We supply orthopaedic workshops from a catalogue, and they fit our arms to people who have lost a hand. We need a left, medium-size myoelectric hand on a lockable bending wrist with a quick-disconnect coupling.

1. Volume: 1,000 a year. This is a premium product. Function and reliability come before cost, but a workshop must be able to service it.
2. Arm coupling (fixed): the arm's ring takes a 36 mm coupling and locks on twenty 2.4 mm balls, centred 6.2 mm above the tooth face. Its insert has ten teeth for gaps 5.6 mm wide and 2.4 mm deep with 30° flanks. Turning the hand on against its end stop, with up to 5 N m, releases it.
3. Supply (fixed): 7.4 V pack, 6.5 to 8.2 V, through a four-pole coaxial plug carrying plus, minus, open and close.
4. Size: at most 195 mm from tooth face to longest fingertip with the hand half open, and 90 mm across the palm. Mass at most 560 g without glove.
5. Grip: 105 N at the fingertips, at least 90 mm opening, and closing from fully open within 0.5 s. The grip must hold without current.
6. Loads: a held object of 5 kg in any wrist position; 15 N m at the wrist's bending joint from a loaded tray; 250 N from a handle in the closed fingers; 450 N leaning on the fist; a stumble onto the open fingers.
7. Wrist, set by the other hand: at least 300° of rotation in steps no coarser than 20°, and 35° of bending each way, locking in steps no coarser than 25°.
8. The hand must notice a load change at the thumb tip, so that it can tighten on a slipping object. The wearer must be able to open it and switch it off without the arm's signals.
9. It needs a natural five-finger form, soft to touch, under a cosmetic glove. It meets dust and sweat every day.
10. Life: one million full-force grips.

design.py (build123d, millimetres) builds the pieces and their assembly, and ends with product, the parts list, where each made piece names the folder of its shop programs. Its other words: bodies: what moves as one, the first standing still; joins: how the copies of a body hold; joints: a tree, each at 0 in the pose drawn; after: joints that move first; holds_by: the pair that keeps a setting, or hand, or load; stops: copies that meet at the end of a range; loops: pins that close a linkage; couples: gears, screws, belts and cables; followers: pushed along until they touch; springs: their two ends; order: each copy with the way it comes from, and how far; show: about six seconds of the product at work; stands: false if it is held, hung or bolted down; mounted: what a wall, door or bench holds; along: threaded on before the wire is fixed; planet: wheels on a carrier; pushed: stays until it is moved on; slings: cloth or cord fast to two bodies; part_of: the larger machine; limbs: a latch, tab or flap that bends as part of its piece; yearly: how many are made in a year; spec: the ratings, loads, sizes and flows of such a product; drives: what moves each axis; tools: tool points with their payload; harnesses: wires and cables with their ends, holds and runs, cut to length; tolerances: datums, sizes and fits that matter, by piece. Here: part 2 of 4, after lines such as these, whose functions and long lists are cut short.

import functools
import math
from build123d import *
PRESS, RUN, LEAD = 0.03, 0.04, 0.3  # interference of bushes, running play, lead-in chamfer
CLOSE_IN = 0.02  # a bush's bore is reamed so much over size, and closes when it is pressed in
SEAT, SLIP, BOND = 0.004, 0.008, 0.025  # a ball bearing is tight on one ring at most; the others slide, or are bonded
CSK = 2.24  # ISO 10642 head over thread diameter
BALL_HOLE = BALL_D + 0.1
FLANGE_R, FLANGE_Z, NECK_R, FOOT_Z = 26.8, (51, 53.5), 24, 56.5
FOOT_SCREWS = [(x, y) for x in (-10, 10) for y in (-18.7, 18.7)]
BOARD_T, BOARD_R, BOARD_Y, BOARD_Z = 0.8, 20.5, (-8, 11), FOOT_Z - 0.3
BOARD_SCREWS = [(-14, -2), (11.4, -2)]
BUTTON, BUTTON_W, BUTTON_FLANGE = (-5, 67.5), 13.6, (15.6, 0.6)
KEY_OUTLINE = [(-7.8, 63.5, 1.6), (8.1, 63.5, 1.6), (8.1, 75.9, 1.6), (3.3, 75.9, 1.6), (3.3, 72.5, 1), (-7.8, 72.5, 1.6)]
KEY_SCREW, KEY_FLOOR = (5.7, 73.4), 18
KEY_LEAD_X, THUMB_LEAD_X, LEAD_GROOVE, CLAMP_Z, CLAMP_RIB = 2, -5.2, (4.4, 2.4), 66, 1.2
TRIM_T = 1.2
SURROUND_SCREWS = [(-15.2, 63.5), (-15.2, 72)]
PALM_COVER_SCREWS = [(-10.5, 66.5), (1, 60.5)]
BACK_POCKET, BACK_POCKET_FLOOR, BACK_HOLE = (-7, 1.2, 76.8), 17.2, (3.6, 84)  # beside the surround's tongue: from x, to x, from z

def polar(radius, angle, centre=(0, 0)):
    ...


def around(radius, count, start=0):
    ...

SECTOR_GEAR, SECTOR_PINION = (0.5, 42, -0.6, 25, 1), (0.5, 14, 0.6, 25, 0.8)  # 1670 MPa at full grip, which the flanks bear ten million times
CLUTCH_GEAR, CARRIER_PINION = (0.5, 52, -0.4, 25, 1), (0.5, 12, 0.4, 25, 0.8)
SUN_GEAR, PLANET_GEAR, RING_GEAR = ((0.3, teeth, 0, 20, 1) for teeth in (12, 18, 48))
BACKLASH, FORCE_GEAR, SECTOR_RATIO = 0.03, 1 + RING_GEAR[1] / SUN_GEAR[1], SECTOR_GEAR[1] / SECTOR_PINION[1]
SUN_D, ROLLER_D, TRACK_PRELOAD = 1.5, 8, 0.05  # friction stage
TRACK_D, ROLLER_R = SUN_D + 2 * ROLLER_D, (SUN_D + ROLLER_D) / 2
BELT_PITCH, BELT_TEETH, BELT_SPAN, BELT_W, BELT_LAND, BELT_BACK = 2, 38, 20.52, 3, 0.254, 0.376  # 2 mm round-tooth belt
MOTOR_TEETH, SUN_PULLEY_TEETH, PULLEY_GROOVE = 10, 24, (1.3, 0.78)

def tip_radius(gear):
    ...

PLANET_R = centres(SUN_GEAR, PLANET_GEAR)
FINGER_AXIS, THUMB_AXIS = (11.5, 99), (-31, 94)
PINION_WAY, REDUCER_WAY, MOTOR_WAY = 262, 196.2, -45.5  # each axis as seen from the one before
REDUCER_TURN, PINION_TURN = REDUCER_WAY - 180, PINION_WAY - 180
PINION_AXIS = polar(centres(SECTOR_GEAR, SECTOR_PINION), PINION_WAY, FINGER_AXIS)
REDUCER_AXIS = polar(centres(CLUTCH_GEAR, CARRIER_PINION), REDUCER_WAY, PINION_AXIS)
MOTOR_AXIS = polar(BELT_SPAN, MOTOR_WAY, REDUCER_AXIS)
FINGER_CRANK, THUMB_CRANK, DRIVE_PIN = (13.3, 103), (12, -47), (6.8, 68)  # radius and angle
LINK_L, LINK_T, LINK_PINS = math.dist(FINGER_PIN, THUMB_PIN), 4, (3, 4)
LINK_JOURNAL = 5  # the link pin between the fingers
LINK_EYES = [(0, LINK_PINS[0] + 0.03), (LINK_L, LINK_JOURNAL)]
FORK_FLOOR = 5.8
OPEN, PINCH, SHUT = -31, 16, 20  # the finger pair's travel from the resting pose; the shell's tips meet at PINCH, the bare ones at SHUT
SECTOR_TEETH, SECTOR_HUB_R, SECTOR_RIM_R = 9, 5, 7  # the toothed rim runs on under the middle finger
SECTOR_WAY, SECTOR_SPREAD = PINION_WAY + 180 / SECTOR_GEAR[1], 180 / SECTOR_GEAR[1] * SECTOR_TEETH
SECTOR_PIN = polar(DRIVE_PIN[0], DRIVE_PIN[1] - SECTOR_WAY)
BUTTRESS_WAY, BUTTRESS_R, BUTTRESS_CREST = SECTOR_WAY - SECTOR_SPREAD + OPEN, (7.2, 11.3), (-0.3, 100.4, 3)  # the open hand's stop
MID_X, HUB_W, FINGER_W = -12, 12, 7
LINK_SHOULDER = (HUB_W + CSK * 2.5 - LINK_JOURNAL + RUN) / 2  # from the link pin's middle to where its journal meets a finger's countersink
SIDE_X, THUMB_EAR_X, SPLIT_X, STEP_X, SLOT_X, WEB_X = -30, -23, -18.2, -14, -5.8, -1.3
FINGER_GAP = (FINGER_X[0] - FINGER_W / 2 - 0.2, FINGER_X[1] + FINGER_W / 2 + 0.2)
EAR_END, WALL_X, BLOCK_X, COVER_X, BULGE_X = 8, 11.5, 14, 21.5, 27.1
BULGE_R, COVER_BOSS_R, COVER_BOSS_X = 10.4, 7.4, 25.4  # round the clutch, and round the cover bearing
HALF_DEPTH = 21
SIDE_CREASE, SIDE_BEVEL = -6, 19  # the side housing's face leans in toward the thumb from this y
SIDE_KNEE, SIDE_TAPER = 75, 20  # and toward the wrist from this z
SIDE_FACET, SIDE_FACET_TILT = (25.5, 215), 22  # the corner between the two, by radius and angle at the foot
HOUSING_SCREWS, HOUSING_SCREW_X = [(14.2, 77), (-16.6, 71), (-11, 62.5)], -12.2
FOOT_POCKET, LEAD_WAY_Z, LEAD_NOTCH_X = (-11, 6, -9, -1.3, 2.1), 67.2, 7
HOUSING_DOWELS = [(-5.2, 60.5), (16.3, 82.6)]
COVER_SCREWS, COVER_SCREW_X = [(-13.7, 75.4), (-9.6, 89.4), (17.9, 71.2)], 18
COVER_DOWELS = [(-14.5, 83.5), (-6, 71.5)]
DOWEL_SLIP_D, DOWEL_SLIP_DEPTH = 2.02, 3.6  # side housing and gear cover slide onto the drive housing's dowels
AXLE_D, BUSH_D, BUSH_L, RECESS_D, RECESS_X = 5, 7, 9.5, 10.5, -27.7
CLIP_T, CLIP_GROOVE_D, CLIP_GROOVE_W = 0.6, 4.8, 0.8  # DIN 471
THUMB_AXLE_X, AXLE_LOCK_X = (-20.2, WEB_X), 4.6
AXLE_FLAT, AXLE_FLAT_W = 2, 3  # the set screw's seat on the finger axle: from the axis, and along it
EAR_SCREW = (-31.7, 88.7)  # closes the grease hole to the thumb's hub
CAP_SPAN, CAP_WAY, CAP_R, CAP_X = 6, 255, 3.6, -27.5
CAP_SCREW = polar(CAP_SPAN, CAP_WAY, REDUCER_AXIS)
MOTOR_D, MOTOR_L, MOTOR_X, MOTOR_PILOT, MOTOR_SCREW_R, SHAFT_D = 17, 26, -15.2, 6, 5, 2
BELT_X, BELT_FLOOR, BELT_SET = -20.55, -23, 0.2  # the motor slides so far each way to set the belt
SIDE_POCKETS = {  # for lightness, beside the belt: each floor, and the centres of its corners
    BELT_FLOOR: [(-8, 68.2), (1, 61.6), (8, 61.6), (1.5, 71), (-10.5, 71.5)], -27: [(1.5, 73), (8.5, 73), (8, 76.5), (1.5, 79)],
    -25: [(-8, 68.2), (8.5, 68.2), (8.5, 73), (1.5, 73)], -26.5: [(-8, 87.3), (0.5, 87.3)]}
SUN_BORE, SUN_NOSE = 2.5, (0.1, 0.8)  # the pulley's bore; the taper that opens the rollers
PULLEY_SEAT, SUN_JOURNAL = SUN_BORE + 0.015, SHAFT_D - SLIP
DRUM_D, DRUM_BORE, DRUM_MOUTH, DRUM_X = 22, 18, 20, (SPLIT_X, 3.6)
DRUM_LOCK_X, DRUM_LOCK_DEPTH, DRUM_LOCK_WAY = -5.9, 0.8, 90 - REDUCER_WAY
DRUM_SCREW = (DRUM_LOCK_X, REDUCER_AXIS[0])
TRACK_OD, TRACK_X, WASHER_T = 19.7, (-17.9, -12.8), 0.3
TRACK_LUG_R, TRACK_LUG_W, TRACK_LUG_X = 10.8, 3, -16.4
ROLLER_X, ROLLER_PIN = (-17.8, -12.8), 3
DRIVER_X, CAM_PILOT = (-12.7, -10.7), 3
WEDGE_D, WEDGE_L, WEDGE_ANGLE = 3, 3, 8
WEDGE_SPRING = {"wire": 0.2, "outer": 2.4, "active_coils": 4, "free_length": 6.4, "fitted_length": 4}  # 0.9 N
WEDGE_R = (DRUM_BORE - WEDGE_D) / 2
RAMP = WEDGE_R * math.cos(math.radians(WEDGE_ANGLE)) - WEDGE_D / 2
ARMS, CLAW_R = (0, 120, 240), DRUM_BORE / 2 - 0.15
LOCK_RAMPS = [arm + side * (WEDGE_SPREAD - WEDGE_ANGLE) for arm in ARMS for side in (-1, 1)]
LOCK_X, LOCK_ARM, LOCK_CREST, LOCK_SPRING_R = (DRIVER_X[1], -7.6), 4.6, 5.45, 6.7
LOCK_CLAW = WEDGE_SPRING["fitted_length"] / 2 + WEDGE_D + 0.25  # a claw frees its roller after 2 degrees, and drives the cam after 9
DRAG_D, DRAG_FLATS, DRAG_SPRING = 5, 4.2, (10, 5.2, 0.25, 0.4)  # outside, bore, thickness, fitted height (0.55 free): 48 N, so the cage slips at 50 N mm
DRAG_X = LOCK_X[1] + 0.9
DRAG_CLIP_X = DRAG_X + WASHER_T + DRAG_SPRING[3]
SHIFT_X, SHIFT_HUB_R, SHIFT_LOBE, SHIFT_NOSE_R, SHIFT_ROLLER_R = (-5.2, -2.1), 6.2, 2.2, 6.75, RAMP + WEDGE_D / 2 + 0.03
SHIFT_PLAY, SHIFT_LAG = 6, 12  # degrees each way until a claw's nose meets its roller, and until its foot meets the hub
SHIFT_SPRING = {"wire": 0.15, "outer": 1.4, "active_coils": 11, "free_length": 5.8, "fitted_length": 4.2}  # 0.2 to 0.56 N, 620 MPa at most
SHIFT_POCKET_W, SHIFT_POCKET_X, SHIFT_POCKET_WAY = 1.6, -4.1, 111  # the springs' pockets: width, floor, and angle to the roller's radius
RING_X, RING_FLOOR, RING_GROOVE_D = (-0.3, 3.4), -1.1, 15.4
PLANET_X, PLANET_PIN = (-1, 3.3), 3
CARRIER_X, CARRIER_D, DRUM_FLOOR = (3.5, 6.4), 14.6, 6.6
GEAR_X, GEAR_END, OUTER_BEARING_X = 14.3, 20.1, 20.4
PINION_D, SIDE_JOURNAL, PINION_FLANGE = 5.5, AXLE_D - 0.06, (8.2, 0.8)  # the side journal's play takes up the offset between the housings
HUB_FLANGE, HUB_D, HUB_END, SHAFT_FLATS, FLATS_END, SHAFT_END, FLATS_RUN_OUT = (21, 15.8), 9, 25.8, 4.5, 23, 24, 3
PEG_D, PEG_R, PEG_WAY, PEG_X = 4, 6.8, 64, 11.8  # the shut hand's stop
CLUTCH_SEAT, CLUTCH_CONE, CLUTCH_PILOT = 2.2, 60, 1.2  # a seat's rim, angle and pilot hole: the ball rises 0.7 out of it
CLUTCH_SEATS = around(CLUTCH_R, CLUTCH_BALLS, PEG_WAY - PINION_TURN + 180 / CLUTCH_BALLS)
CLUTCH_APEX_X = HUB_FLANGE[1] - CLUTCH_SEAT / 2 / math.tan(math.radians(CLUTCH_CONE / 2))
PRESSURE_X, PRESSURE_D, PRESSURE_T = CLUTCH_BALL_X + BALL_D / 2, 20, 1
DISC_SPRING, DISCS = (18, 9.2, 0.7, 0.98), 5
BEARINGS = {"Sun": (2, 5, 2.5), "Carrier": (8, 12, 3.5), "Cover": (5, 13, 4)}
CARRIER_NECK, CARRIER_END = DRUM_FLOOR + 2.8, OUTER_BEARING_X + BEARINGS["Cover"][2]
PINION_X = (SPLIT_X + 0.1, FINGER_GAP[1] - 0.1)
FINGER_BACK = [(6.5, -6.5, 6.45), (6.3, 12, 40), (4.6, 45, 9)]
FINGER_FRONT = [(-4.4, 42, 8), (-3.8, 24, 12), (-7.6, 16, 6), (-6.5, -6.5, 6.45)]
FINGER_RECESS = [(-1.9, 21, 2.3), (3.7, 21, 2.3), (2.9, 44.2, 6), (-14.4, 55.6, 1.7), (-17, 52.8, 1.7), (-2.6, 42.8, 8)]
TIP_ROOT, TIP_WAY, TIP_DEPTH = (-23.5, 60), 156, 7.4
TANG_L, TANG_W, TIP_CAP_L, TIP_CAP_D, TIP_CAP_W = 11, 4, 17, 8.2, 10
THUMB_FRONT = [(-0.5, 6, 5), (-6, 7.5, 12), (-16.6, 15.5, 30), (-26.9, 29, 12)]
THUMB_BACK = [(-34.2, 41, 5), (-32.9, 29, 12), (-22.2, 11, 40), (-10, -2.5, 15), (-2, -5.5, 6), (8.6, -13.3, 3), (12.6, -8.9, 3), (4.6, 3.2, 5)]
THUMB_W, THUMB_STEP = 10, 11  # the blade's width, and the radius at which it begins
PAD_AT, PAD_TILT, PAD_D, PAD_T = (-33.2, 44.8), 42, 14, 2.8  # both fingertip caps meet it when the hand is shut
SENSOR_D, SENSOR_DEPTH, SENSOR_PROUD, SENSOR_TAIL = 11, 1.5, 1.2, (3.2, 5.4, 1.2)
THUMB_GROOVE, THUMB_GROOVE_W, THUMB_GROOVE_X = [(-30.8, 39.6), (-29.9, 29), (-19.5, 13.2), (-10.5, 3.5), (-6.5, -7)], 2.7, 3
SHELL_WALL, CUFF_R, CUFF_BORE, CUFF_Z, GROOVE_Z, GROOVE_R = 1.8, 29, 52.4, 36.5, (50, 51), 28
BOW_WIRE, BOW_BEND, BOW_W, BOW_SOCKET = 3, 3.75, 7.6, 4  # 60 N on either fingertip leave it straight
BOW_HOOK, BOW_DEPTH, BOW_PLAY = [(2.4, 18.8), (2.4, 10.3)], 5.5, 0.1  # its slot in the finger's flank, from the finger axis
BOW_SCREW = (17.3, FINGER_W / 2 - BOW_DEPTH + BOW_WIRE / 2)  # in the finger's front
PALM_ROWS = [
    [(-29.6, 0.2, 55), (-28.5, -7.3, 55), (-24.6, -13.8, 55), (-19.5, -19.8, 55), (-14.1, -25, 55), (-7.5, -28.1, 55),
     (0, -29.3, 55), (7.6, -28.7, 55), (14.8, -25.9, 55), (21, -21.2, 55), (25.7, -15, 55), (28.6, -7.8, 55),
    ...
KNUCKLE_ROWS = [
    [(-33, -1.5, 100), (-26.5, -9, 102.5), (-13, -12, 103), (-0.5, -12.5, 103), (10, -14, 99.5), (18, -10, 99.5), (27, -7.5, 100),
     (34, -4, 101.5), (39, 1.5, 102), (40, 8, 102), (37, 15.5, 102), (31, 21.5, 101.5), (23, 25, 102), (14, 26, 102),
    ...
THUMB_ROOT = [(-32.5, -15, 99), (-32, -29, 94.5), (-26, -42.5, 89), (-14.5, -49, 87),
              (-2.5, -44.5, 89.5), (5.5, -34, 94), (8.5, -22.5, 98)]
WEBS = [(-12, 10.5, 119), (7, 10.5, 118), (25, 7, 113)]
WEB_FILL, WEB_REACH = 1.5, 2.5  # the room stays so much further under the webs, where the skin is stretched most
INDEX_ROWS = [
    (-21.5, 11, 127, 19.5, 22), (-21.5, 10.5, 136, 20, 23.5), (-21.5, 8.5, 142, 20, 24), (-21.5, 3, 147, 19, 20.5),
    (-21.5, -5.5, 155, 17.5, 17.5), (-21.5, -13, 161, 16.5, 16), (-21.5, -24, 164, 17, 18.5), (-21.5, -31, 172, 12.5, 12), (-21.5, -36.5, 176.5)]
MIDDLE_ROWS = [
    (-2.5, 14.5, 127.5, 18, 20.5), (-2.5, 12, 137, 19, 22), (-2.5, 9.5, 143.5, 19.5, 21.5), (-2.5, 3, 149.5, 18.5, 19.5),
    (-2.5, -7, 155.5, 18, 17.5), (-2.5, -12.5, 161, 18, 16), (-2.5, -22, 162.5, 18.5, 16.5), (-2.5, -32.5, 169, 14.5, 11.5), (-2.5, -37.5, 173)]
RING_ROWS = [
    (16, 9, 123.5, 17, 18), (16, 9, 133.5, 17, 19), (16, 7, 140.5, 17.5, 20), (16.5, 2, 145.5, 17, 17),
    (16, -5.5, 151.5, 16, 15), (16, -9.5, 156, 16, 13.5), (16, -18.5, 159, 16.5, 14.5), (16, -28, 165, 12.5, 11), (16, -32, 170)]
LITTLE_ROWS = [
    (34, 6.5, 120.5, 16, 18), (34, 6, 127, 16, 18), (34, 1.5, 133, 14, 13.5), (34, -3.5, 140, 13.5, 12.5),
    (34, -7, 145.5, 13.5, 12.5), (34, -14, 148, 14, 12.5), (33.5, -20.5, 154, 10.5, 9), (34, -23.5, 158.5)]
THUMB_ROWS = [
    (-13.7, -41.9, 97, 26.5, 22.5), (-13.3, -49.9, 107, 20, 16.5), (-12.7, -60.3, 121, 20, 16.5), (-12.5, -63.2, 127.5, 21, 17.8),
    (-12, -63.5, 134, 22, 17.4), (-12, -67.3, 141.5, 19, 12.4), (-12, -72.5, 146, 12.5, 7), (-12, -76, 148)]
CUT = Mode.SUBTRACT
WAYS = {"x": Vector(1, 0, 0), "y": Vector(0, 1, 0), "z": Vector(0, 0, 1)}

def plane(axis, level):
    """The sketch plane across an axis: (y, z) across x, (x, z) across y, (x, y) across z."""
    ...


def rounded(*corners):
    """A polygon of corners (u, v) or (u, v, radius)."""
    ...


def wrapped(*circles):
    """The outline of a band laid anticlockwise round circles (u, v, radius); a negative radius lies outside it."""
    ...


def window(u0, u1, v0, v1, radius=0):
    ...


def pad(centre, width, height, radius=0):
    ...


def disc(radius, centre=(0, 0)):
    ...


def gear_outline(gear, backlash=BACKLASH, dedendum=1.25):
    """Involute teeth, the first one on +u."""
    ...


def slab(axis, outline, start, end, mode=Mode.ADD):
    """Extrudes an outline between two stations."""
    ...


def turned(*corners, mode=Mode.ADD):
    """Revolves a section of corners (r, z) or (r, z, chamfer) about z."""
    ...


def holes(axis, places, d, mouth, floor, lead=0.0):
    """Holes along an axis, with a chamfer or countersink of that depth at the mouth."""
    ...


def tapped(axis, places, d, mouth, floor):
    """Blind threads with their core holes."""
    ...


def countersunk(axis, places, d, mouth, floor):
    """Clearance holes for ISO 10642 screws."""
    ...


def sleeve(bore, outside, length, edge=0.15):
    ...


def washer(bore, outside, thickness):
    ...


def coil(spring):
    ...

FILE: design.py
def cover_outline():
    return wrapped((-15.2, 58.7, 2.2), (*MOTOR_AXIS, 9.5), (*COVER_SCREWS[2], 3), (*PINION_AXIS, 14.8), (*REDUCER_AXIS, 12))


def make_drive_housing():
    """Holds motor, drum and pinion shaft, and carries both digits' ears on the little finger's side.
    The sector's rim meets its buttress when the hand is open, so that a fall on the fingers goes past the teeth."""
    foot = [(-HALF_DEPTH, 74, 0), (-HALF_DEPTH, FOOT_Z, 0), (HALF_DEPTH, FOOT_Z, 0), (HALF_DEPTH - 2, 84, 2)]
    drum_wall, saddle = (*REDUCER_AXIS, DRUM_D / 2 + 1.2), (9.5, 89.6, -3.6)
    finger_ear = wrapped((20, 84, 0), (*FINGER_AXIS, 6.8), BUTTRESS_CREST, drum_wall)
    nose, root = (polar(r, BUTTRESS_WAY, FINGER_AXIS) for r in BUTTRESS_R)
    buttress = [(*polar(2.1, BUTTRESS_WAY + 90, root), -2.1), (*nose, 0), BUTTRESS_CREST]
    play = math.degrees(0.1 / PEG_R)
    peg_ends = [PEG_WAY - SECTOR_RATIO * SHUT + play, PEG_WAY, PEG_WAY - SECTOR_RATIO * (OPEN - 3)]
    with BuildPart() as part:
        slab("x", wrapped(*foot, saddle, drum_wall), SPLIT_X, SLOT_X)
        slab("x", wrapped(*foot, saddle, *buttress, drum_wall), SLOT_X, FINGER_GAP[1])
        slab("x", wrapped(*foot, (*PINION_AXIS, 6.2), drum_wall), FINGER_GAP[1], BLOCK_X)
        slab("x", wrapped((-HALF_DEPTH, 74, 0), (*REDUCER_AXIS, 0), (-3, 101, 0), (-14, 99, -6), (*THUMB_AXIS, 5)), SLOT_X, WEB_X)
        slab("x", finger_ear, FINGER_GAP[1], EAR_END)
        slab("x", (finger_ear & cover_outline()).face(), EAR_END, WALL_X)
        slab("x", cover_outline(), WALL_X, BLOCK_X)
        slab("x", rounded((-24, 54), (-13, 54), (-24, 73)), SPLIT_X, STEP_X, CUT)
        # drum, motor and shafts
        slab("x", disc(tip_radius(SECTOR_PINION) + 0.4, PINION_AXIS), SPLIT_X, FINGER_GAP[1], CUT)
        slab("x", wrapped((*PINION_AXIS, 2.3), (*REDUCER_AXIS, 2.3)), SPLIT_X, FINGER_GAP[1], CUT)
        holes("x", [REDUCER_AXIS], DRUM_D, *DRUM_X, LEAD)
        holes("x", [REDUCER_AXIS], DRUM_D - 0.6, SPLIT_X, DRUM_FLOOR)
        holes("x", [REDUCER_AXIS], BEARINGS["Carrier"][1] + BOND, DRUM_FLOOR, DRUM_FLOOR + BEARINGS["Carrier"][2], LEAD)
        holes("x", [REDUCER_AXIS], 10.6, DRUM_FLOOR, BLOCK_X)
        holes("x", [MOTOR_AXIS], MOTOR_D + 0.1 + 2 * BELT_SET, BLOCK_X, MOTOR_X)
        slab("x", wrapped(*((*polar(way * BELT_SET, MOTOR_WAY, MOTOR_AXIS), MOTOR_PILOT / 2) for way in (-1, 1))), SPLIT_X, MOTOR_X, CUT)
        motor_screws = [polar(MOTOR_SCREW_R, MOTOR_WAY + a, MOTOR_AXIS) for a in (-90, 90)]
        holes("x", motor_screws, 1.6 + 2 * BELT_SET, SPLIT_X, MOTOR_X)
        holes("x", motor_screws, 3 + 2 * BELT_SET, SPLIT_X, MOTOR_X - 1.3)
        holes("x", [PINION_AXIS], PINION_FLANGE[0] + 0.3, BLOCK_X, BLOCK_X - PINION_FLANGE[1])
        holes("x", [PINION_AXIS], BUSH_D, BLOCK_X - PINION_FLANGE[1], FINGER_GAP[1], LEAD)
        with BuildSketch(plane("x", BLOCK_X)):  # the peg's way ends the closing travel
            SlotArc(Edge.make_three_point_arc(*(polar(PEG_R, a, PINION_AXIS) for a in peg_ends)), PEG_D + 0.2)
        extrude(amount=PEG_X - 0.3 - BLOCK_X, mode=CUT)
        holes("x", [FINGER_AXIS], AXLE_D, FINGER_GAP[1], BLOCK_X)
        holes("x", [THUMB_AXIS], AXLE_D, WEB_X, SLOT_X, LEAD)
        holes("y", [(AXLE_LOCK_X, FINGER_AXIS[1])], 2.5, HALF_DEPTH, FINGER_AXIS[0])
        # the motor lead's way down to the board
        slab("x", window(-16.2, -4.4, FOOT_Z - 5, LEAD_WAY_Z, 3.2), HOUSING_SCREW_X, BLOCK_X, CUT)
        slab("x", window(-9, 2, 63.5, LEAD_WAY_Z), LEAD_NOTCH_X, BLOCK_X, CUT)
        slab("z", window(*FOOT_POCKET), FOOT_Z, LEAD_WAY_Z, CUT)
        holes("z", [DRUM_SCREW], 3, FOOT_Z, REDUCER_AXIS[1])
        holes("z", [DRUM_SCREW], 3.4, FOOT_Z, 66.6)
        # key, button and lead grooves
        slab("y", Face(rounded(*KEY_OUTLINE).outer_wire().offset_2d(0.2)), KEY_FLOOR, HALF_DEPTH, CUT)
        slab("y", pad(BUTTON, BUTTON_FLANGE[0] + 0.3, BUTTON_FLANGE[0] + 0.3, 3), HALF_DEPTH - BUTTON_FLANGE[1], HALF_DEPTH, CUT)
        for x, side, top in ((KEY_LEAD_X, 1, 67), (THUMB_LEAD_X, -1, 72.5)):
            slab("y", window(x - LEAD_GROOVE[0] / 2, x + LEAD_GROOVE[0] / 2, FOOT_Z - 3, top, 1.6), side * (HALF_DEPTH - LEAD_GROOVE[1]), side * HALF_DEPTH, CUT)
        slab("y", window(*BACK_POCKET, FINGER_AXIS[1], 1.6), BACK_POCKET_FLOOR, HALF_DEPTH + 1, CUT)
        holes("y", [BACK_HOLE], 1.2, HALF_DEPTH, HALF_DEPTH - 3)
        # fastenings
        holes("x", HOUSING_SCREWS, 2.7, SPLIT_X, HOUSING_SCREW_X)
        holes("x", HOUSING_SCREWS[:2], 4.8, BLOCK_X, HOUSING_SCREW_X)
        holes("x", HOUSING_DOWELS, 2, SPLIT_X, SPLIT_X + 3.1)
        holes("x", COVER_DOWELS, 2, BLOCK_X, BLOCK_X - 3.1)
        tapped("x", COVER_SCREWS, 2, BLOCK_X, BLOCK_X - 4.7)
        tapped("z", FOOT_SCREWS, 2.5, FOOT_Z, FOOT_Z + 4.8)
        tapped("z", BOARD_SCREWS, 2, FOOT_Z, FOOT_Z + 4.4)
        tapped("y", [KEY_SCREW], 1.6, KEY_FLOOR, KEY_FLOOR - 2.7)
        tapped("y", SURROUND_SCREWS, 1.6, HALF_DEPTH, HALF_DEPTH - 2.4)
        tapped("y", PALM_COVER_SCREWS, 1.6, -HALF_DEPTH, 2.4 - HALF_DEPTH)
    return part.part


def make_side_housing():
    """Closes the belt's room and carries both digits' ears on the thumb's side."""
    bevel_end = SIDE_CREASE - (THUMB_EAR_X - SIDE_X) / math.tan(math.radians(SIDE_BEVEL))
    with BuildPart() as part:
        slab("x", wrapped((-14.4, FOOT_Z, 0), (13, FOOT_Z, 0), (10.8, 82.5, 8), (*FINGER_AXIS, 6.8), (-17, 117, -20), (*THUMB_AXIS, 5)), SIDE_X, SPLIT_X)
        chamfer(part.edges().group_by(Axis.X)[0], 1)
        slab("z", rounded((SIDE_X, SIDE_CREASE), (SIDE_X, -40), (THUMB_EAR_X, -40), (THUMB_EAR_X, bevel_end)), FOOT_Z, 110, CUT)
        slab("y", rounded((SIDE_X, SIDE_KNEE), (SIDE_X, SIDE_KNEE - 20), (SIDE_X + 20 * math.tan(math.radians(SIDE_TAPER)), SIDE_KNEE - 20)), -40, 30, CUT)
        split(bisect_by=Plane((*polar(*SIDE_FACET), FOOT_Z), z_dir=(*polar(1, SIDE_FACET[1]), -math.tan(math.radians(SIDE_FACET_TILT)))), keep=Keep.BOTTOM)
        slab("x", wrapped((*REDUCER_AXIS, 8.8), (*MOTOR_AXIS, 4.6)), BELT_FLOOR, SPLIT_X, CUT)
        slab("x", rounded((25, 91.5), (25, 110), (-23, 110), (-23, 83, 2.6), (-17.5, 83, 2.6), (-15, 91.5, 6)), BELT_FLOOR, SPLIT_X, CUT)
        slab("x", window(-16, 25, 91.5, 115, 3), FINGER_GAP[0], BELT_FLOOR, CUT)
        for floor, corners in SIDE_POCKETS.items():
            slab("x", wrapped(*((*p, 2.7) for p in corners)), floor, SPLIT_X, CUT)
        holes("x", [FINGER_AXIS, PINION_AXIS], RECESS_D, SIDE_X, RECESS_X)
        holes("x", [FINGER_AXIS], AXLE_D, RECESS_X, SPLIT_X, LEAD)
        holes("x", [PINION_AXIS], BUSH_D, SPLIT_X, SIDE_X, LEAD)
        holes("x", [THUMB_AXIS], AXLE_D, SPLIT_X, THUMB_AXLE_X[0], LEAD)
        countersunk("x", [THUMB_AXIS], 3, THUMB_EAR_X, SPLIT_X)
        holes("x", [EAR_SCREW], 1.6, THUMB_EAR_X, SPLIT_X)
        slab("x", wrapped((*REDUCER_AXIS, CAP_R + 0.3), (*CAP_SCREW, CAP_R + 0.3)), SIDE_X, CAP_X, CUT)
        holes("x", [REDUCER_AXIS], BEARINGS["Sun"][1] - SEAT, CAP_X, CAP_X + BEARINGS["Sun"][2], LEAD)
        holes("x", [REDUCER_AXIS], 4.2, CAP_X, SPLIT_X)
        holes("x", [CAP_SCREW], 2, CAP_X, BELT_FLOOR)
        holes("x", HOUSING_DOWELS, DOWEL_SLIP_D, SPLIT_X, SPLIT_X - DOWEL_SLIP_DEPTH, LEAD)
        tapped("x", HOUSING_SCREWS, 2.5, SPLIT_X, SPLIT_X - 4.8)
    return part.part


def make_gear_cover():
    with BuildPart() as part:
        slab("x", cover_outline(), BLOCK_X, COVER_X)
        chamfer(part.edges().group_by(Axis.X)[-1], 1.2)
        slab("x", wrapped((*PINION_AXIS, BULGE_R), (*REDUCER_AXIS, COVER_BOSS_R)), COVER_X, COVER_BOSS_X)
        slab("x", disc(BULGE_R, PINION_AXIS), COVER_X, BULGE_X)
        chamfer(part.edges().group_by(Axis.X)[-1], 1)
        slab("x", wrapped((*PINION_AXIS, tip_radius(CLUTCH_GEAR) + 0.4), (*REDUCER_AXIS, 5.2)), BLOCK_X, OUTER_BEARING_X, CUT)
        slab("x", rounded((-15.6, 58, 3), (11.5, 58, 5), (17, 66.5, 3), (8, 69.8, 6), (-15.6, 68.5, 3)), BLOCK_X, OUTER_BEARING_X, CUT)
        holes("x", [PINION_AXIS], DISC_SPRING[0] + 0.6, BLOCK_X, BULGE_X - 1)
        holes("x", [REDUCER_AXIS], BEARINGS["Cover"][1] + BOND, BLOCK_X, CARRIER_END, LEAD)
        slab("x", wrapped((*PINION_AXIS, 2.3), (*REDUCER_AXIS, 2.3)), BLOCK_X, CARRIER_END, CUT)
        holes("x", [REDUCER_AXIS], 11, BLOCK_X, CARRIER_END + 0.2)
        holes("x", COVER_DOWELS, DOWEL_SLIP_D, BLOCK_X, BLOCK_X + DOWEL_SLIP_DEPTH, LEAD)
        holes("x", COVER_SCREWS, 2.2, BLOCK_X, COVER_X)
        holes("x", COVER_SCREWS, 4, COVER_X, COVER_SCREW_X)
    return part.part


def make_bearing_cap():
    with BuildPart() as part:
        slab("z", wrapped((0, 0, CAP_R), (CAP_SPAN, 0, CAP_R)), 0, 0.8)
        holes("z", [(0, 0)], 3.6, 0, 1)
        holes("z", [(CAP_SPAN, 0)], 2.2, 0, 1)
    return part.part


def make_pivot_bush():
    return sleeve(AXLE_D + CLOSE_IN, BUSH_D + PRESS, BUSH_L, LEAD)


def make_pinion_bush():
    """Pressed in up to its flange, it sets the pinion's end play."""
    bore, seat, (flange, thickness) = (PINION_D + CLOSE_IN) / 2, (BUSH_D + PRESS) / 2, PINION_FLANGE
    with BuildPart() as part:
        turned((bore, FINGER_GAP[1], 0.15), (seat, FINGER_GAP[1], 0.2), (seat, BLOCK_X - thickness),
               (flange / 2, BLOCK_X - thickness), (flange / 2, BLOCK_X), (bore, BLOCK_X, 0.15))
    return part.part


# ================================================================ drive train; z of each piece is x of the hand
def make_motor():
    with BuildPart() as part:
        turned((SHAFT_D / 2 + 0.02, -1), (MOTOR_PILOT / 2 - 0.01, -1), (MOTOR_PILOT / 2 - 0.01, 0), (MOTOR_D / 2, 0, LEAD),
               (MOTOR_D / 2, MOTOR_L, LEAD), (0, MOTOR_L), (0, 20), (SHAFT_D / 2 + 0.02, 20))
        holes("z", around(MOTOR_SCREW_R, 2, 90), 1.6, 0, 2.5)
    return part.part


def make_motor_rotor():
    with BuildPart() as part:
        turned((0, -7.4), (SHAFT_D / 2, -7.4, 0.2), (SHAFT_D / 2, 19.95), (0, 19.95))
    return part.part


def pitch_radius(teeth):
    return teeth * BELT_PITCH / (2 * math.pi)


def pulley_grooves(teeth):
    return around(pitch_radius(teeth) - BELT_LAND - PULLEY_GROOVE[1] + PULLEY_GROOVE[0] / 2, teeth)


def pulley(teeth, bore):
    """With one flange; the two pulleys have theirs on opposite sides of the belt."""
    land, half = pitch_radius(teeth) - BELT_LAND, BELT_W / 2 + 0.1
    with BuildPart() as part:
        slab("z", disc(land), -half, half + 0.3)
        holes("z", pulley_grooves(teeth), PULLEY_GROOVE[0], half + 0.3, -half)
        slab("z", disc(land + 0.8), -half - 0.5, -half)
        holes("z", [(0, 0)], bore, half + 0.3, -half - 0.5, 0.15)
    return part.part


def make_motor_pulley():
    return pulley(MOTOR_TEETH, SHAFT_D + 0.03)  # for retaining compound, which spares the motor's bearings


def make_sun_pulley():
    return pulley(SUN_PULLEY_TEETH, SUN_BORE)


BELT_LEAN = math.degrees(math.acos((pitch_radius(SUN_PULLEY_TEETH) - pitch_radius(MOTOR_TEETH)) / BELT_SPAN))
BELT_RUN = BELT_SPAN * math.sin(math.radians(BELT_LEAN))


def belt_point(along, out):
    """So far along the pitch line from the far side of the motor's pulley, and so far outside it."""
    small, large, s = pitch_radius(MOTOR_TEETH), pitch_radius(SUN_PULLEY_TEETH), abs(along)
    past = s - small * math.radians(BELT_LEAN)
    if past < 0:
        u, v = polar(small + out, math.degrees(s / small), (BELT_SPAN, 0))
    elif past < BELT_RUN:
        u, v = polar(past, BELT_LEAN + 90, polar(small + out, BELT_LEAN, (BELT_SPAN, 0)))
    else:
        u, v = polar(large + out, BELT_LEAN + math.degrees((past - BELT_RUN) / large))
    return u, v * math.copysign(1, along)


def make_belt():
    small, large = pitch_radius(MOTOR_TEETH), pitch_radius(SUN_PULLEY_TEETH)
    with BuildPart() as part:
        with BuildSketch():
            add(wrapped((0, 0, large + BELT_BACK), (BELT_SPAN, 0, small + BELT_BACK)))
            add(wrapped((0, 0, large - BELT_LAND), (BELT_SPAN, 0, small - BELT_LAND)), mode=CUT)
            with Locations(*(belt_point((k - BELT_TEETH // 2) * BELT_PITCH, -BELT_LAND - 0.18) for k in range(BELT_TEETH))):
                Circle(0.555)
        extrude(amount=BELT_W / 2, both=True)
    return part.part


def make_friction_sun():
    shoulder, (taper, nose) = CAP_X + BEARINGS["Sun"][2], SUN_NOSE
    with BuildPart() as part:
        turned((0, CAP_X), (SUN_JOURNAL / 2, CAP_X, LEAD), (SUN_JOURNAL / 2, shoulder), (PULLEY_SEAT / 2, shoulder), (PULLEY_SEAT / 2, SPLIT_X - 0.3),
               (SUN_D / 2, SPLIT_X + 0.2), (SUN_D / 2, ROLLER_X[1] - 0.1), (SUN_D / 2 - taper, ROLLER_X[1] - 0.1 + nose), (0, ROLLER_X[1] - 0.1 + nose))
    return part.part


def make_friction_roller():
    return sleeve(ROLLER_PIN + 0.05, ROLLER_D, ROLLER_X[1] - ROLLER_X[0], 0.2)


def make_friction_ring():
    """Undersize, and free to spring between the drum's slots: 180 N a roller and 1500 MPa on the sun, which in traction grease carry 1.5 times the full grip.
    Squeezed in three jaws between the rollers, it lets the sun slide in."""
    with BuildPart() as part:
        slab("z", disc(TRACK_OD / 2), *TRACK_X)
        for arm in ARMS:
            slab("z", Rot(0, 0, arm + 60) * (disc(TRACK_LUG_R) & window(0, DRUM_D, -TRACK_LUG_W / 2, TRACK_LUG_W / 2)).face(), TRACK_X[0], TRACK_LUG_X)
        for mouth, floor in (TRACK_X, TRACK_X[::-1]):
            holes("z", [(0, 0)], TRACK_D - TRACK_PRELOAD, mouth, floor, 0.2)
    return part.part


def make_roller_washer():
    return washer(4, TRACK_OD, WASHER_T)

def make_drum():
    """Keeps the friction ring from turning; the rollers of backlock and ring gear wedge in its bore."""
    outside = (DRUM_D - RUN) / 2
    with BuildPart() as part:
        turned((DRUM_MOUTH / 2, DRUM_X[0], 0.15), (outside, DRUM_X[0]), (outside, DRUM_X[1], LEAD), (DRUM_BORE / 2, DRUM_X[1], LEAD),
               (DRUM_BORE / 2, DRIVER_X[0], LEAD), (DRUM_MOUTH / 2, DRIVER_X[0]))
        for arm in ARMS:
            slab("z", Rot(0, 0, arm + 60) * pad((outside, 0), 4, TRACK_LUG_W + 0.08), DRUM_X[0], TRACK_LUG_X + 0.2, CUT)
        seat = Plane((*polar(DRUM_D / 2 - DRUM_LOCK_DEPTH, DRUM_LOCK_WAY), DRUM_LOCK_X), z_dir=(*polar(1, DRUM_LOCK_WAY), 0))
        add(Solid.make_cylinder(1.55, 2, seat), mode=CUT)
    return part.part


def vees(beside, radius):
    """Three V's that open outward between a cam's arms. Each flank lies so far beside the middle of an arm."""
    apex = polar(beside / math.sin(math.radians(60)), 60)
    return [Rot(0, 0, arm) * rounded((*apex, radius), polar(12, 0, apex), polar(12, 120, apex)) for arm in ARMS]


def flats(height, angles):
    return [Rot(0, 0, angle) * window(height, DRUM_BORE / 2, -5, 5) for angle in angles]


def two_flats(d, across):
    return (disc(d / 2) & pad((0, 0), d + 1, across)).face()


def make_roller_carrier():
    """Its claws push the trailing rollers of the backlock out of their wedges, and then drive the cam's arms."""
    with BuildPart() as part:
        with BuildSketch(Plane.XY.offset(DRIVER_X[1])):
            add(vees(LOCK_CLAW, 1))
            Circle(CLAW_R, mode=Mode.INTERSECT)
        extrude(amount=WEDGE_L - 0.1)
        turned((CAM_PILOT / 2, DRIVER_X[0]), (DRUM_BORE / 2 - 0.05, DRIVER_X[0], LEAD), (DRUM_BORE / 2 - 0.05, DRIVER_X[1]), (CAM_PILOT / 2, DRIVER_X[1]))
        holes("z", around(ROLLER_R, 3), ROLLER_PIN - 0.02, *DRIVER_X)
    return part.part


def make_wedge_spring():
    return coil(WEDGE_SPRING)


def make_backlock_cam(ramp=RAMP):
    """Turned by the load, either way, it wedges three of its six rollers in the drum: the grip holds without current.
    Its far end is the sun of the two-speed stage."""
    pilot, groove, tip = (CAM_PILOT - RUN) / 2, DRAG_CLIP_X + CLIP_T, PLANET_X[1] + 0.05
    with BuildPart() as part:
        with BuildSketch(Plane.XY.offset(LOCK_X[0])):
            Circle(WEDGE_R)
            add(vees(LOCK_ARM, 2.1) + flats(ramp, LOCK_RAMPS) + flats(LOCK_CREST, ARMS), mode=CUT)
        extrude(amount=LOCK_X[1] - LOCK_X[0])
        slab("z", two_flats(DRAG_D, DRAG_FLATS), LOCK_X[1], groove + 0.4)
        revolve(Plane.XZ * window(CLIP_GROOVE_D / 2, DRAG_D, groove - CLIP_GROOVE_W, groove), Axis.Z, mode=CUT)
        turned((0, LOCK_X[0] - 1.2), (pilot, LOCK_X[0] - 1.2, 0.2), (pilot, LOCK_X[0]), (1.4, LOCK_X[0]), (1.4, tip), (0, tip))
        slab("z", gear_outline(SUN_GEAR), RING_X[0], tip)
    return part.part


SHIFT_POCKETS = [Rot(0, 0, arm) * Pos(SHIFT_ROLLER_R, 0) * Rot(0, 0, side * SHIFT_POCKET_WAY) for arm in ARMS for side in (-1, 1)]  # from each roller's centre


def make_shift_spring():
    return coil(SHIFT_SPRING)


def make_shift_cage():
    """Dragged round by the cam, its claws take the ring gear along: fast gear, 1:1. At 0.75 N m on the fingers it slips, and the ring gear,
    pushed backward, wedges at once and at any angle on the rollers that the cage's springs hold ready: force gear, 5:1.
    The springs lie in pockets; turned back, the cage meets a wedged roller with its nose, when they have given by 0.75."""
    recess, half = DRAG_SPRING[0] / 2 + 0.2, SHIFT_POCKET_W / 2
    steps = ((SHIFT_PLAY, DRUM_BORE / 2, WEDGE_D / 2, 0), (SHIFT_PLAY, SHIFT_NOSE_R, WEDGE_D / 2, 0),  # the nose
             (SHIFT_LAG, SHIFT_NOSE_R, SHIFT_LOBE, half), (SHIFT_LAG, 3, SHIFT_LOBE, 0))  # the foot
    flank = [(*polar(beside, lean + 30, polar(out, lean - 60)), radius) for lean, out, beside, radius in steps]
    claw = rounded(*flank[::-1], (DRUM_BORE, 0), *((u, -v, radius) for u, v, radius in flank))
    end = WEDGE_D / 2 + SHIFT_SPRING["fitted_length"] - math.sqrt(half ** 2 - (SHIFT_SPRING["outer"] / 2) ** 2)
    with BuildPart() as part:
        with BuildSketch(Plane.XY.offset(SHIFT_X[0])):
            add([Rot(0, 0, arm + 60) * claw for arm in ARMS])
            Circle(CLAW_R, mode=Mode.INTERSECT)
            Circle(recess, mode=CUT)
        extrude(amount=WEDGE_L - 0.1)
        for way in SHIFT_POCKETS:
            slab("z", way * wrapped((0, 0, half), (end, 0, half)), SHIFT_POCKET_X, SHIFT_X[1], CUT)
        turned(((DRAG_D + 0.1) / 2, LOCK_X[1]), (CLAW_R, LOCK_X[1]), (CLAW_R, SHIFT_X[0]), (recess, SHIFT_X[0]), (recess, DRAG_X), ((DRAG_D + 0.1) / 2, DRAG_X))
    return part.part


def make_drag_washer():
    with BuildPart() as part:
        slab("z", disc(DRAG_SPRING[0] / 2), 0, WASHER_T)
        slab("z", two_flats(DRAG_D + 0.2, DRAG_FLATS + 0.2), 0, WASHER_T, CUT)
    return part.part


def make_planet():
    with BuildPart() as part:
        slab("z", gear_outline(PLANET_GEAR), 0, PLANET_X[1] - PLANET_X[0])
        holes("z", [(0, 0)], PLANET_PIN + 0.03, PLANET_X[1] - PLANET_X[0], 0, 0.15)
    return part.part


def ring_gaps():
    return Rot(0, 0, 180 / RING_GEAR[1]) * gear_outline((*RING_GEAR[:4], 1.2), -BACKLASH, 0.75)


def make_ring_gear(ramp=RAMP):
    """A cup that turns in the drum; its hub has a ramp for each shift roller and a notch for each claw of the cage."""
    outside = DRUM_BORE / 2 - RUN
    with BuildPart() as part:
        with BuildSketch(Plane.XY.offset(SHIFT_X[0])):
            Circle(SHIFT_HUB_R)
            add(vees(SHIFT_LOBE, 6) + flats(ramp, ARMS), mode=CUT)
        extrude(amount=SHIFT_X[1] - SHIFT_X[0])
        turned((0, SHIFT_X[1]), (outside, SHIFT_X[1], LEAD), (outside, RING_X[1], LEAD), (0, RING_X[1]))
        holes("z", [(0, 0)], RING_GROOVE_D, RING_FLOOR, RING_X[0])  # room for the broach's chips
        slab("z", ring_gaps(), *RING_X, CUT)
        holes("z", [(0, 0)], 2 * tip_radius(SUN_GEAR) + 0.3, SHIFT_X[0], RING_FLOOR, 0.6)
    return part.part


def make_planet_carrier():
    """The carrier bearing locates it; the cover bearing floats on its end, and takes 350 N of its static 430 when the clutch slips."""
    inner, outer = (BEARINGS["Carrier"][0] + SEAT) / 2, (BEARINGS["Cover"][0] - SLIP) / 2
    with BuildPart() as part:
        turned((0, CARRIER_X[0]), (CARRIER_D / 2, CARRIER_X[0]), (CARRIER_D / 2, CARRIER_X[1]), (4.5, CARRIER_X[1]), (4.5, DRUM_FLOOR),
               (inner, DRUM_FLOOR), (inner, CARRIER_NECK, LEAD), (2.5, CARRIER_NECK), (2.5, GEAR_END), (outer, GEAR_END), (outer, CARRIER_END, LEAD), (0, CARRIER_END))
        slab("z", gear_outline(CARRIER_PINION), GEAR_X, GEAR_END)
        holes("z", around(PLANET_R, 3), PLANET_PIN - 0.02, CARRIER_X[0], CARRIER_X[0] + 2.4)
    return part.part


def make_clutch_wheel():
    """Turns on the hub, and drives it through the balls in its web."""
    web = (HUB_FLANGE[1] + 0.05, PRESSURE_X - 0.1)
    with BuildPart() as part:
        slab("z", gear_outline(CLUTCH_GEAR), GEAR_X + 0.1, GEAR_END - 0.1)
        holes("z", [(0, 0)], HUB_FLANGE[0] + 0.5, GEAR_X, web[0])
        holes("z", [(0, 0)], HUB_FLANGE[0] + 0.5, GEAR_END, web[1])
        holes("z", [(0, 0)], HUB_D + 0.5, *web, LEAD)
        holes("z", CLUTCH_SEATS, BALL_HOLE, *web)
    return part.part


def make_clutch_hub():
    """Its peg meets the end of its way in the housing when the bare hand is shut."""
    journal, shoulder = (HUB_D + 0.5 - RUN) / 2, PRESSURE_X - 0.15
    with BuildPart() as part:
        turned((0, GEAR_X), (HUB_FLANGE[0] / 2, GEAR_X), (HUB_FLANGE[0] / 2, HUB_FLANGE[1], 0.2), (journal, HUB_FLANGE[1]),
               (journal, shoulder - 0.23), (HUB_D / 2, shoulder), (HUB_D / 2, HUB_END, 0.4), (0, HUB_END))
        slab("z", disc(PEG_D / 2, polar(PEG_R, PEG_WAY - PINION_TURN)), PEG_X, GEAR_X)
        slab("z", two_flats(PINION_D, SHAFT_FLATS), GEAR_X, FLATS_END, CUT)
        holes("z", [(0, 0)], SHAFT_FLATS - 0.1, GEAR_X, SHAFT_END)
        countersunk("z", [(0, 0)], 2.5, HUB_END, SHAFT_END)
        holes("z", CLUTCH_SEATS, CLUTCH_PILOT, HUB_FLANGE[1], GEAR_X)
        with Locations(*((*p, CLUTCH_APEX_X) for p in CLUTCH_SEATS)):
            Cone(0, CLUTCH_SEAT / 2, HUB_FLANGE[1] - CLUTCH_APEX_X, align=(Align.CENTER, Align.CENTER, Align.MIN), mode=CUT)
    return part.part


def make_pressure_ring():
    return washer(HUB_D + 0.3, PRESSURE_D, PRESSURE_T)


def make_pinion_shaft():
    r, side_r, nose, start = (PINION_D - RUN) / 2, SIDE_JOURNAL / 2, SHAFT_FLATS / 2 - 0.15, RECESS_X - 0.1
    with BuildPart() as part:
        turned((0, start), (side_r, start, LEAD), (side_r, MID_X), (r, MID_X), (r, FLATS_END - 0.8), (nose, FLATS_END - 0.1), (nose, SHAFT_END), (0, SHAFT_END))
        slab("z", gear_outline(SECTOR_PINION), *PINION_X)
        for side in (-1, 1):
            flat, root = side * (SHAFT_FLATS - RUN) / 2, GEAR_X - FLATS_RUN_OUT
            slab("x", rounded((flat, root, FLATS_RUN_OUT), (flat, HUB_END), (side * HUB_D, HUB_END), (side * HUB_D, root)), -PINION_D, PINION_D, CUT)
        tapped("z", [(0, 0)], 2.5, SHAFT_END, SHAFT_END - 5)
        tapped("z", [(0, 0)], 2.5, start, start + 5)
    return part.part


def make_shaft_cap():
    return washer(2.7, RECESS_D - 0.7, 0.8)


def make_sector():
    """Cut from a whole wheel; the bushes and a pin tie it to both fingers. The radial face at the rim's end is the open hand's stop."""
    spread, rim_end = SECTOR_SPREAD, HUB_W / 2 + FINGER_W
    throat = polar(2.1, -spread - 90, polar(SECTOR_RIM_R - 0.1, -spread))
    with BuildPart() as part:
        with BuildSketch(Plane.XY.offset(-HUB_W / 2)):
            add(gear_outline(SECTOR_GEAR))
            add(wrapped((*polar(14, -spread), 0), (20, 0, 0), (*polar(14, spread), 0), (*polar(9, spread), 0),
                        (*polar(DRIVE_PIN[0] - 0.5, DRIVE_PIN[1] - SECTOR_WAY), 3), (0, 0, SECTOR_HUB_R), (*throat, -2.1)), mode=Mode.INTERSECT)
        extrude(amount=HUB_W + FINGER_W)
        holes("z", [(0, 0)], 2 * SECTOR_RIM_R, rim_end, HUB_W / 2)
        slab("z", rounded((0, 0), polar(14, spread), (-12, 12), (-12, -12)), HUB_W / 2, rim_end, CUT)
        holes("z", [(0, 0)], BUSH_D, HUB_W / 2, 0, LEAD)
        holes("z", [(0, 0)], BUSH_D, -HUB_W / 2, 0, LEAD)
        holes("z", [SECTOR_PIN], 3, HUB_W / 2, -HUB_W / 2)
    return part.part


# ================================================================ digits; z of each piece but the fingertip cap and the sensor is x of the hand
TIP = Pos(*TIP_ROOT) * Rot(0, 0, TIP_WAY)
PAD = Plane((*PAD_AT, 0), x_dir=(0, 0, 1), z_dir=(*polar(1, PAD_TILT), 0))


def make_finger():
    shoulder = [polar(TIP_DEPTH / 2, TIP_WAY + a, TIP_ROOT) for a in (-90, 90)]
    with BuildPart() as part:
        slab("z", rounded(*FINGER_BACK, *shoulder, *FINGER_FRONT), -FINGER_W / 2, FINGER_W / 2)
        rims = part.edges().group_by(Axis.Z)
        chamfer(rims[0] + rims[-1], 0.8)
        slab("z", TIP * window(-1, TANG_L, -TANG_W / 2, TANG_W / 2, 0.8), -TANG_W / 2, TANG_W / 2)
        for side in (-1, 1):
            slab("z", rounded(*FINGER_RECESS), side * TANG_W / 2, side * FINGER_W, CUT)
            holes("z", [(0, 0)], BUSH_D, side * FINGER_W / 2, 0, LEAD)
            holes("z", [polar(*DRIVE_PIN)], 2.98, side * FINGER_W / 2, 0, LEAD)
            holes("z", [polar(*FINGER_CRANK)], LINK_PINS[1], side * FINGER_W / 2, 0, (CSK * 2.5 - LINK_PINS[1]) / 2)
        slab("z", wrapped(*((u - BOW_PLAY / 2, v, (BOW_WIRE + BOW_PLAY) / 2) for u, v in BOW_HOOK)), FINGER_W / 2 - BOW_DEPTH, FINGER_W / 2, CUT)
        holes("x", [BOW_SCREW], 3, -10, BOW_HOOK[0][0] - 1)
    return part.part


def make_fingertip_cap():
    r = TIP_CAP_D / 2
    with BuildPart() as part:
        slab("x", rounded((-r, 0), (r, 0), (r - 0.5, TIP_CAP_L, 3.4), (0.5 - r, TIP_CAP_L, 3.4)), -TIP_CAP_W / 2, TIP_CAP_W / 2)
        rims = part.edges().group_by(Axis.X)
        fillet((rims[0] + rims[-1]).filter_by(lambda edge: edge.center().Z > 1), 3)
        slab("z", pad((0, 0), TANG_W - 0.16, TANG_W - 0.16, 0.7), 0, TANG_L + 0.5, CUT)
    return part.part


def thumb_slot():
    """The fork for the link."""
    return Rot(0, 0, THUMB_CRANK[1]) * window(FORK_FLOOR, 18, -8, 8)


def sensor_outline(play=0.0):
    return wrapped((0, 0, SENSOR_D / 2 + play), (*SENSOR_TAIL[:2], SENSOR_TAIL[2] + play))


def make_thumb():
    low, high = (polar(PAD_D / 2 + 0.2, PAD_TILT + a, PAD_AT) for a in (-90, 90))
    neck = Pos(*PAD_AT) * Rot(0, 0, PAD_TILT) * window(-40, 30, -90, -PAD_D / 2)
    with BuildPart() as part:
        slab("z", rounded(*THUMB_FRONT, low, high, (*polar(-PAD_T, PAD_TILT, high), 1), *THUMB_BACK), -PAD_D / 2, PAD_D / 2)
        with BuildSketch(PAD.offset(1)) as waste:  # round the head
            add(window(-10, 10, -10, PAD_D / 2))
            Circle(PAD_D / 2, mode=CUT)
            add(window(-THUMB_W / 2, THUMB_W / 2, 0, 10), mode=CUT)
            fillet([v for v in waste.vertices() if abs(abs(v.X) - THUMB_W / 2) < 0.01 and v.Y < PAD_D / 2 - 1], 2.2)
        extrude(amount=-15, mode=CUT)
        for side in (-1, 1):
            slab("z", neck, side * HUB_W / 2, side * PAD_D, CUT)
            slab("z", (neck & Rot(0, 0, 140) * window(THUMB_STEP, 70, -30, 30)).face(), side * THUMB_W / 2, side * PAD_D, CUT)
        slab("z", thumb_slot(), -LINK_T / 2 - 0.1, LINK_T / 2 + 0.1, CUT)
        holes("z", [(0, 0)], BUSH_D, HUB_W / 2, -HUB_W / 2, LEAD)
        holes("z", [polar(*THUMB_CRANK)], LINK_PINS[0] - 0.02, HUB_W / 2, -HUB_W / 2, LEAD)
        with BuildSketch(Plane.XY.offset(THUMB_GROOVE_X)):  # the sensor's lead is potted in the flank
            for a, b in zip(THUMB_GROOVE, THUMB_GROOVE[1:]):
                add(wrapped((*a, THUMB_GROOVE_W / 2), (*b, THUMB_GROOVE_W / 2)))
        extrude(amount=HUB_W, mode=CUT)
        extrude(PAD * sensor_outline(0.1), amount=SENSOR_DEPTH, dir=-PAD.z_dir, mode=CUT)
    return part.part


def make_thumb_sensor():
    with BuildPart() as part:
        slab("z", sensor_outline(), -SENSOR_DEPTH, SENSOR_PROUD)
        fillet(part.edges().group_by(Axis.Z)[-1], 0.8)
    return part.part


def make_link():
    """Bowed to pass over the drum. Hardened, it stays straight up to 6500 N, three times what the clutch lets through."""
    with BuildPart() as part:
        slab("z", wrapped((0, 0, 3.1), (LINK_L / 2, -40.6, -40), (LINK_L, 0, LINK_JOURNAL / 2 + 1.7), (LINK_L / 2, -1, 4.8)), 0, LINK_T)
        for x, d in LINK_EYES:
            holes("z", [(x, 0)], d, 0, LINK_T)
    return part.part


def make_link_pin():
    """A stay between the fingers: the screws draw their inner countersinks onto its two coned shoulders, and the link stays free."""
    r, half = (LINK_PINS[1] - RUN) / 2, HUB_W / 2 + FINGER_W - 1.8
    journal, foot = (LINK_JOURNAL - RUN) / 2, LINK_SHOULDER + (LINK_JOURNAL - LINK_PINS[1]) / 2
    with BuildPart() as part:
        turned((0, -half), (r, -half, 0.2), (r, -foot), (journal, -LINK_SHOULDER), (journal, LINK_SHOULDER), (r, foot), (r, half, 0.2), (0, half))
        for side in (-1, 1):
            tapped("z", [(0, 0)], 2.5, side * half, side * (half - 5))
    return part.part


def make_link_spacer():
    return sleeve(LINK_JOURNAL + 0.1, LINK_JOURNAL + 2, (HUB_W - LINK_T) / 2 - 0.1)


def make_finger_axle():
    """Its set screw stands between the shoulders of a flat, so it neither turns nor walks."""
    r = (AXLE_D - RUN) / 2
    with BuildPart() as part:
        turned((0, RECESS_X - 1.5), (r, RECESS_X - 1.5, 0.2), (r, EAR_END, 0.5), (0, EAR_END))
        revolve(Plane.XZ * window(CLIP_GROOVE_D / 2, AXLE_D, RECESS_X - CLIP_GROOVE_W, RECESS_X), Axis.Z, mode=CUT)
        slab("y", window(AXLE_FLAT, AXLE_D, AXLE_LOCK_X - AXLE_FLAT_W / 2, AXLE_LOCK_X + AXLE_FLAT_W / 2), -AXLE_D, AXLE_D, CUT)
    return part.part


def make_thumb_axle():
    r, (start, end) = (AXLE_D - RUN) / 2, THUMB_AXLE_X
    with BuildPart() as part:
        turned((0, start), (r, start, LEAD), (r, end, LEAD), (0, end))
        tapped("z", [(0, 0)], 3, start, start + 6.2)
    return part.part


# ================================================================ boards and trim
def make_control_board():
    """Hangs under the housing with its parts downward, so its y is the hand's -y."""
    with BuildPart() as part:
        with BuildSketch():
            Circle(BOARD_R)
            add(window(-30, 30, -BOARD_Y[1], -BOARD_Y[0]), mode=Mode.INTERSECT)
        extrude(amount=BOARD_T)
        holes("z", [(x, -y) for x, y in BOARD_SCREWS], 2.2, 0, BOARD_T)
    return part.part


def make_key_board():
    """Seen from the back, so its x is the hand's -x."""
    with BuildPart() as part:
        slab("z", rounded(*((-x, z, r) for x, z, r in KEY_OUTLINE[::-1])), 0, BOARD_T)
        holes("z", [(-KEY_SCREW[0], KEY_SCREW[1])], 2.2, 0, BOARD_T)
    return part.part


def make_button():
    """A silicone key mat: its flange lies under the surround, its plunger on the switch."""
    with BuildPart() as part:
        slab("z", pad((0, 0), BUTTON_W, BUTTON_W, 2.4), 0, BUTTON_FLANGE[1] + TRIM_T + 0.6)
        fillet(part.edges().group_by(Axis.Z)[-1], 0.5)
        slab("z", pad((0, 0), BUTTON_FLANGE[0], BUTTON_FLANGE[0], 3), 0, BUTTON_FLANGE[1])
        slab("z", pad((0, 0), BUTTON_W - 2, BUTTON_W - 2, 1.5), 0, 1.4, CUT)
        slab("z", disc(1.5), 0.65, 1.5)
    return part.part


def make_surround():
    """Holds the button, and its tongue covers the sector. Seen from the back, so its x is the hand's -x."""
    outline = [(10, 57, 1.5), (10, 76.5, 1.5), (-7, 76.5, 1), (-7, 100, 1.5), (-16.5, 100, 1.5), (-16.5, 82, 4), (-18, 77, 4), (-18, 61, 3), (-15, 57, 2)]
    with BuildPart() as part:
        slab("z", rounded(*((-x, z, r) for x, z, r in outline[::-1])), 0, TRIM_T)
        chamfer(part.edges().group_by(Axis.Z)[-1], 0.5)
        slab("z", pad((-BUTTON[0], BUTTON[1]), BUTTON_W + 0.3, BUTTON_W + 0.3, 2.5), 0, TRIM_T, CUT)
        holes("z", [(-x, z) for x, z in SURROUND_SCREWS], 1.8, 0, TRIM_T)
    return part.part


def make_palm_cover():
    """Its rib clamps the thumb's lead in the groove."""
    with BuildPart() as part:
        slab("z", window(-13.5, 4, 57, 69.2, 2), 0, TRIM_T)
        chamfer(part.edges().group_by(Axis.Z)[-1], 0.5)
        extrude(pad((THUMB_LEAD_X, CLAMP_Z), LEAD_GROOVE[0] - 0.5, 1.2, 0.4), amount=CLAMP_RIB, dir=(0, 0, -1), taper=2)
        holes("z", PALM_COVER_SCREWS, 1.8, 0, TRIM_T)
    return part.part


# ================================================================ shell
def mean(vectors):
    vectors = list(vectors)
    return sum(vectors, Vector()) / len(vectors)


def cage():
    """Joins the rows into one net of quads that branches into thumb and fingers."""
    points, quads = [], []

    def row(places):
        points.extend(Vector(p) for p in places)
        return list(range(len(points) - len(places), len(points)))

    def band(a, b):
        quads.extend((a[i - 1], a[i], b[i], b[i - 1]) for i in range(len(a)))
        return b

    wrist = [Vector(*p, GROOVE_Z[1]) for p in around(CUFF_R + 0.33, len(PALM_ROWS[0]), 180)]
    last = row([2 * a - Vector(b) for a, b in zip(wrist, PALM_ROWS[0])])  # sets the skin's slope at the wrist
    for places in (wrist, *PALM_ROWS):
        last = band(last, row(places))
    crotch, thenar, webs = row(KNUCKLE_ROWS[0]), row(THUMB_ROOT), row(WEBS)
    band(last, crotch[:1] + thenar + crotch[4:])
    top = band(band(crotch, row(KNUCKLE_ROWS[1])), row(KNUCKLE_ROWS[2]))
    sides = [top[19], *webs, top[9]]
    roots = [[*top[2 * f:2 * f + 3], sides[f + 1], *top[16 - 2 * f:19 - 2 * f], sides[f]] for f in range(4)]
    roots.append(crotch[:1] + thenar + crotch[4:0:-1])
    for last, rows in zip(roots, (INDEX_ROWS, MIDDLE_ROWS, RING_ROWS, LITTLE_ROWS, THUMB_ROWS)):
        spine, count = [Vector(r[:3]) for r in rows], len(last)
        section = around(0.5, count, 150 if rows is THUMB_ROWS else 225)
        for k, (*_, width, depth) in enumerate(rows[:-1]):
            along = (spine[k + 1] - spine[max(k - 1, 0)]).normalized()
            back = along.cross(WAYS["x"]).normalized()
            last = band(last, row([spine[k] + back.cross(along) * (width * u) + back * (depth * v) for u, v in section]))
        tip = row(spine[-1:])[0]
        quads.extend((last[i - 1], last[i], last[i + 1], tip) for i in range(0, count, 2))
    return points, quads


def patches(quads, inner):
    """One bicubic patch to a quad, from the control points that lie inside the quads round each knot."""
    corner = {v: mean(near.values()) for v, near in inner.items()}

    def edge(v, toward):
        return mean(point for pair, point in inner[v].items() if toward in pair)

    return [Face.make_bezier_surface([
        [corner[a], edge(a, d), edge(d, a), corner[d]],
        [edge(a, b), inner[a][b, d], inner[d][a, c], edge(d, c)],
        [edge(b, a), inner[b][c, a], inner[c][d, b], edge(c, d)],
        [corner[b], edge(b, c), edge(c, b), corner[c]]]) for a, b, c, d in quads]


@functools.cache
def hand_form(wall=0):
    """The smooth body in the cage; with a wall, the room that lies so far under its surface."""
    points, quads = cage()
    count, fans = len(PALM_ROWS[0]), {}
    for quad in quads:
        for k in range(4):
            fans.setdefault(quad[k], []).append((quad[k - 3], quad[k - 2], quad[k - 1]))
    inner = {v: {(a, b): (points[v] * len(fan) + (points[a] + points[b]) * 2 + points[c]) / (len(fan) + 5) for a, c, b in fan} for v, fan in fans.items()}
    if wall:
        for quad, patch in zip(quads, patches(quads, inner)):
            for k, (v, at) in enumerate(zip(quad, ((0.3, 0.3), (0.7, 0.3), (0.7, 0.7), (0.3, 0.7)))):
                p = points[v]
                outward = Vector(p.X, p.Y).normalized() if v < 2 * count else patch.normal_at(*at)
                in_web = any(math.hypot(p.X - x, p.Z - z) < WEB_REACH for x, _, z in WEBS)
                inner[v][quad[k - 3], quad[k - 1]] -= outward * wall + WAYS["z"] * (WEB_FILL * in_web)
    skin = patches(quads[count:], inner)
    wrist = Face(Wire([patch.edges().sort_by(Axis.Z)[0] for patch in skin[:count]]))
    return Solid(Shell([*skin, wrist]))


@functools.cache
def shell_outside():
    with BuildPart() as part:
        loft([plane("z", CUFF_Z) * disc(CUFF_R - 0.9, (0.6, 0.5)), plane("z", GROOVE_Z[0]) * disc(CUFF_R)])
        slab("z", disc(GROOVE_R), *GROOVE_Z)
        add(hand_form(), clean=False)
    return part.part
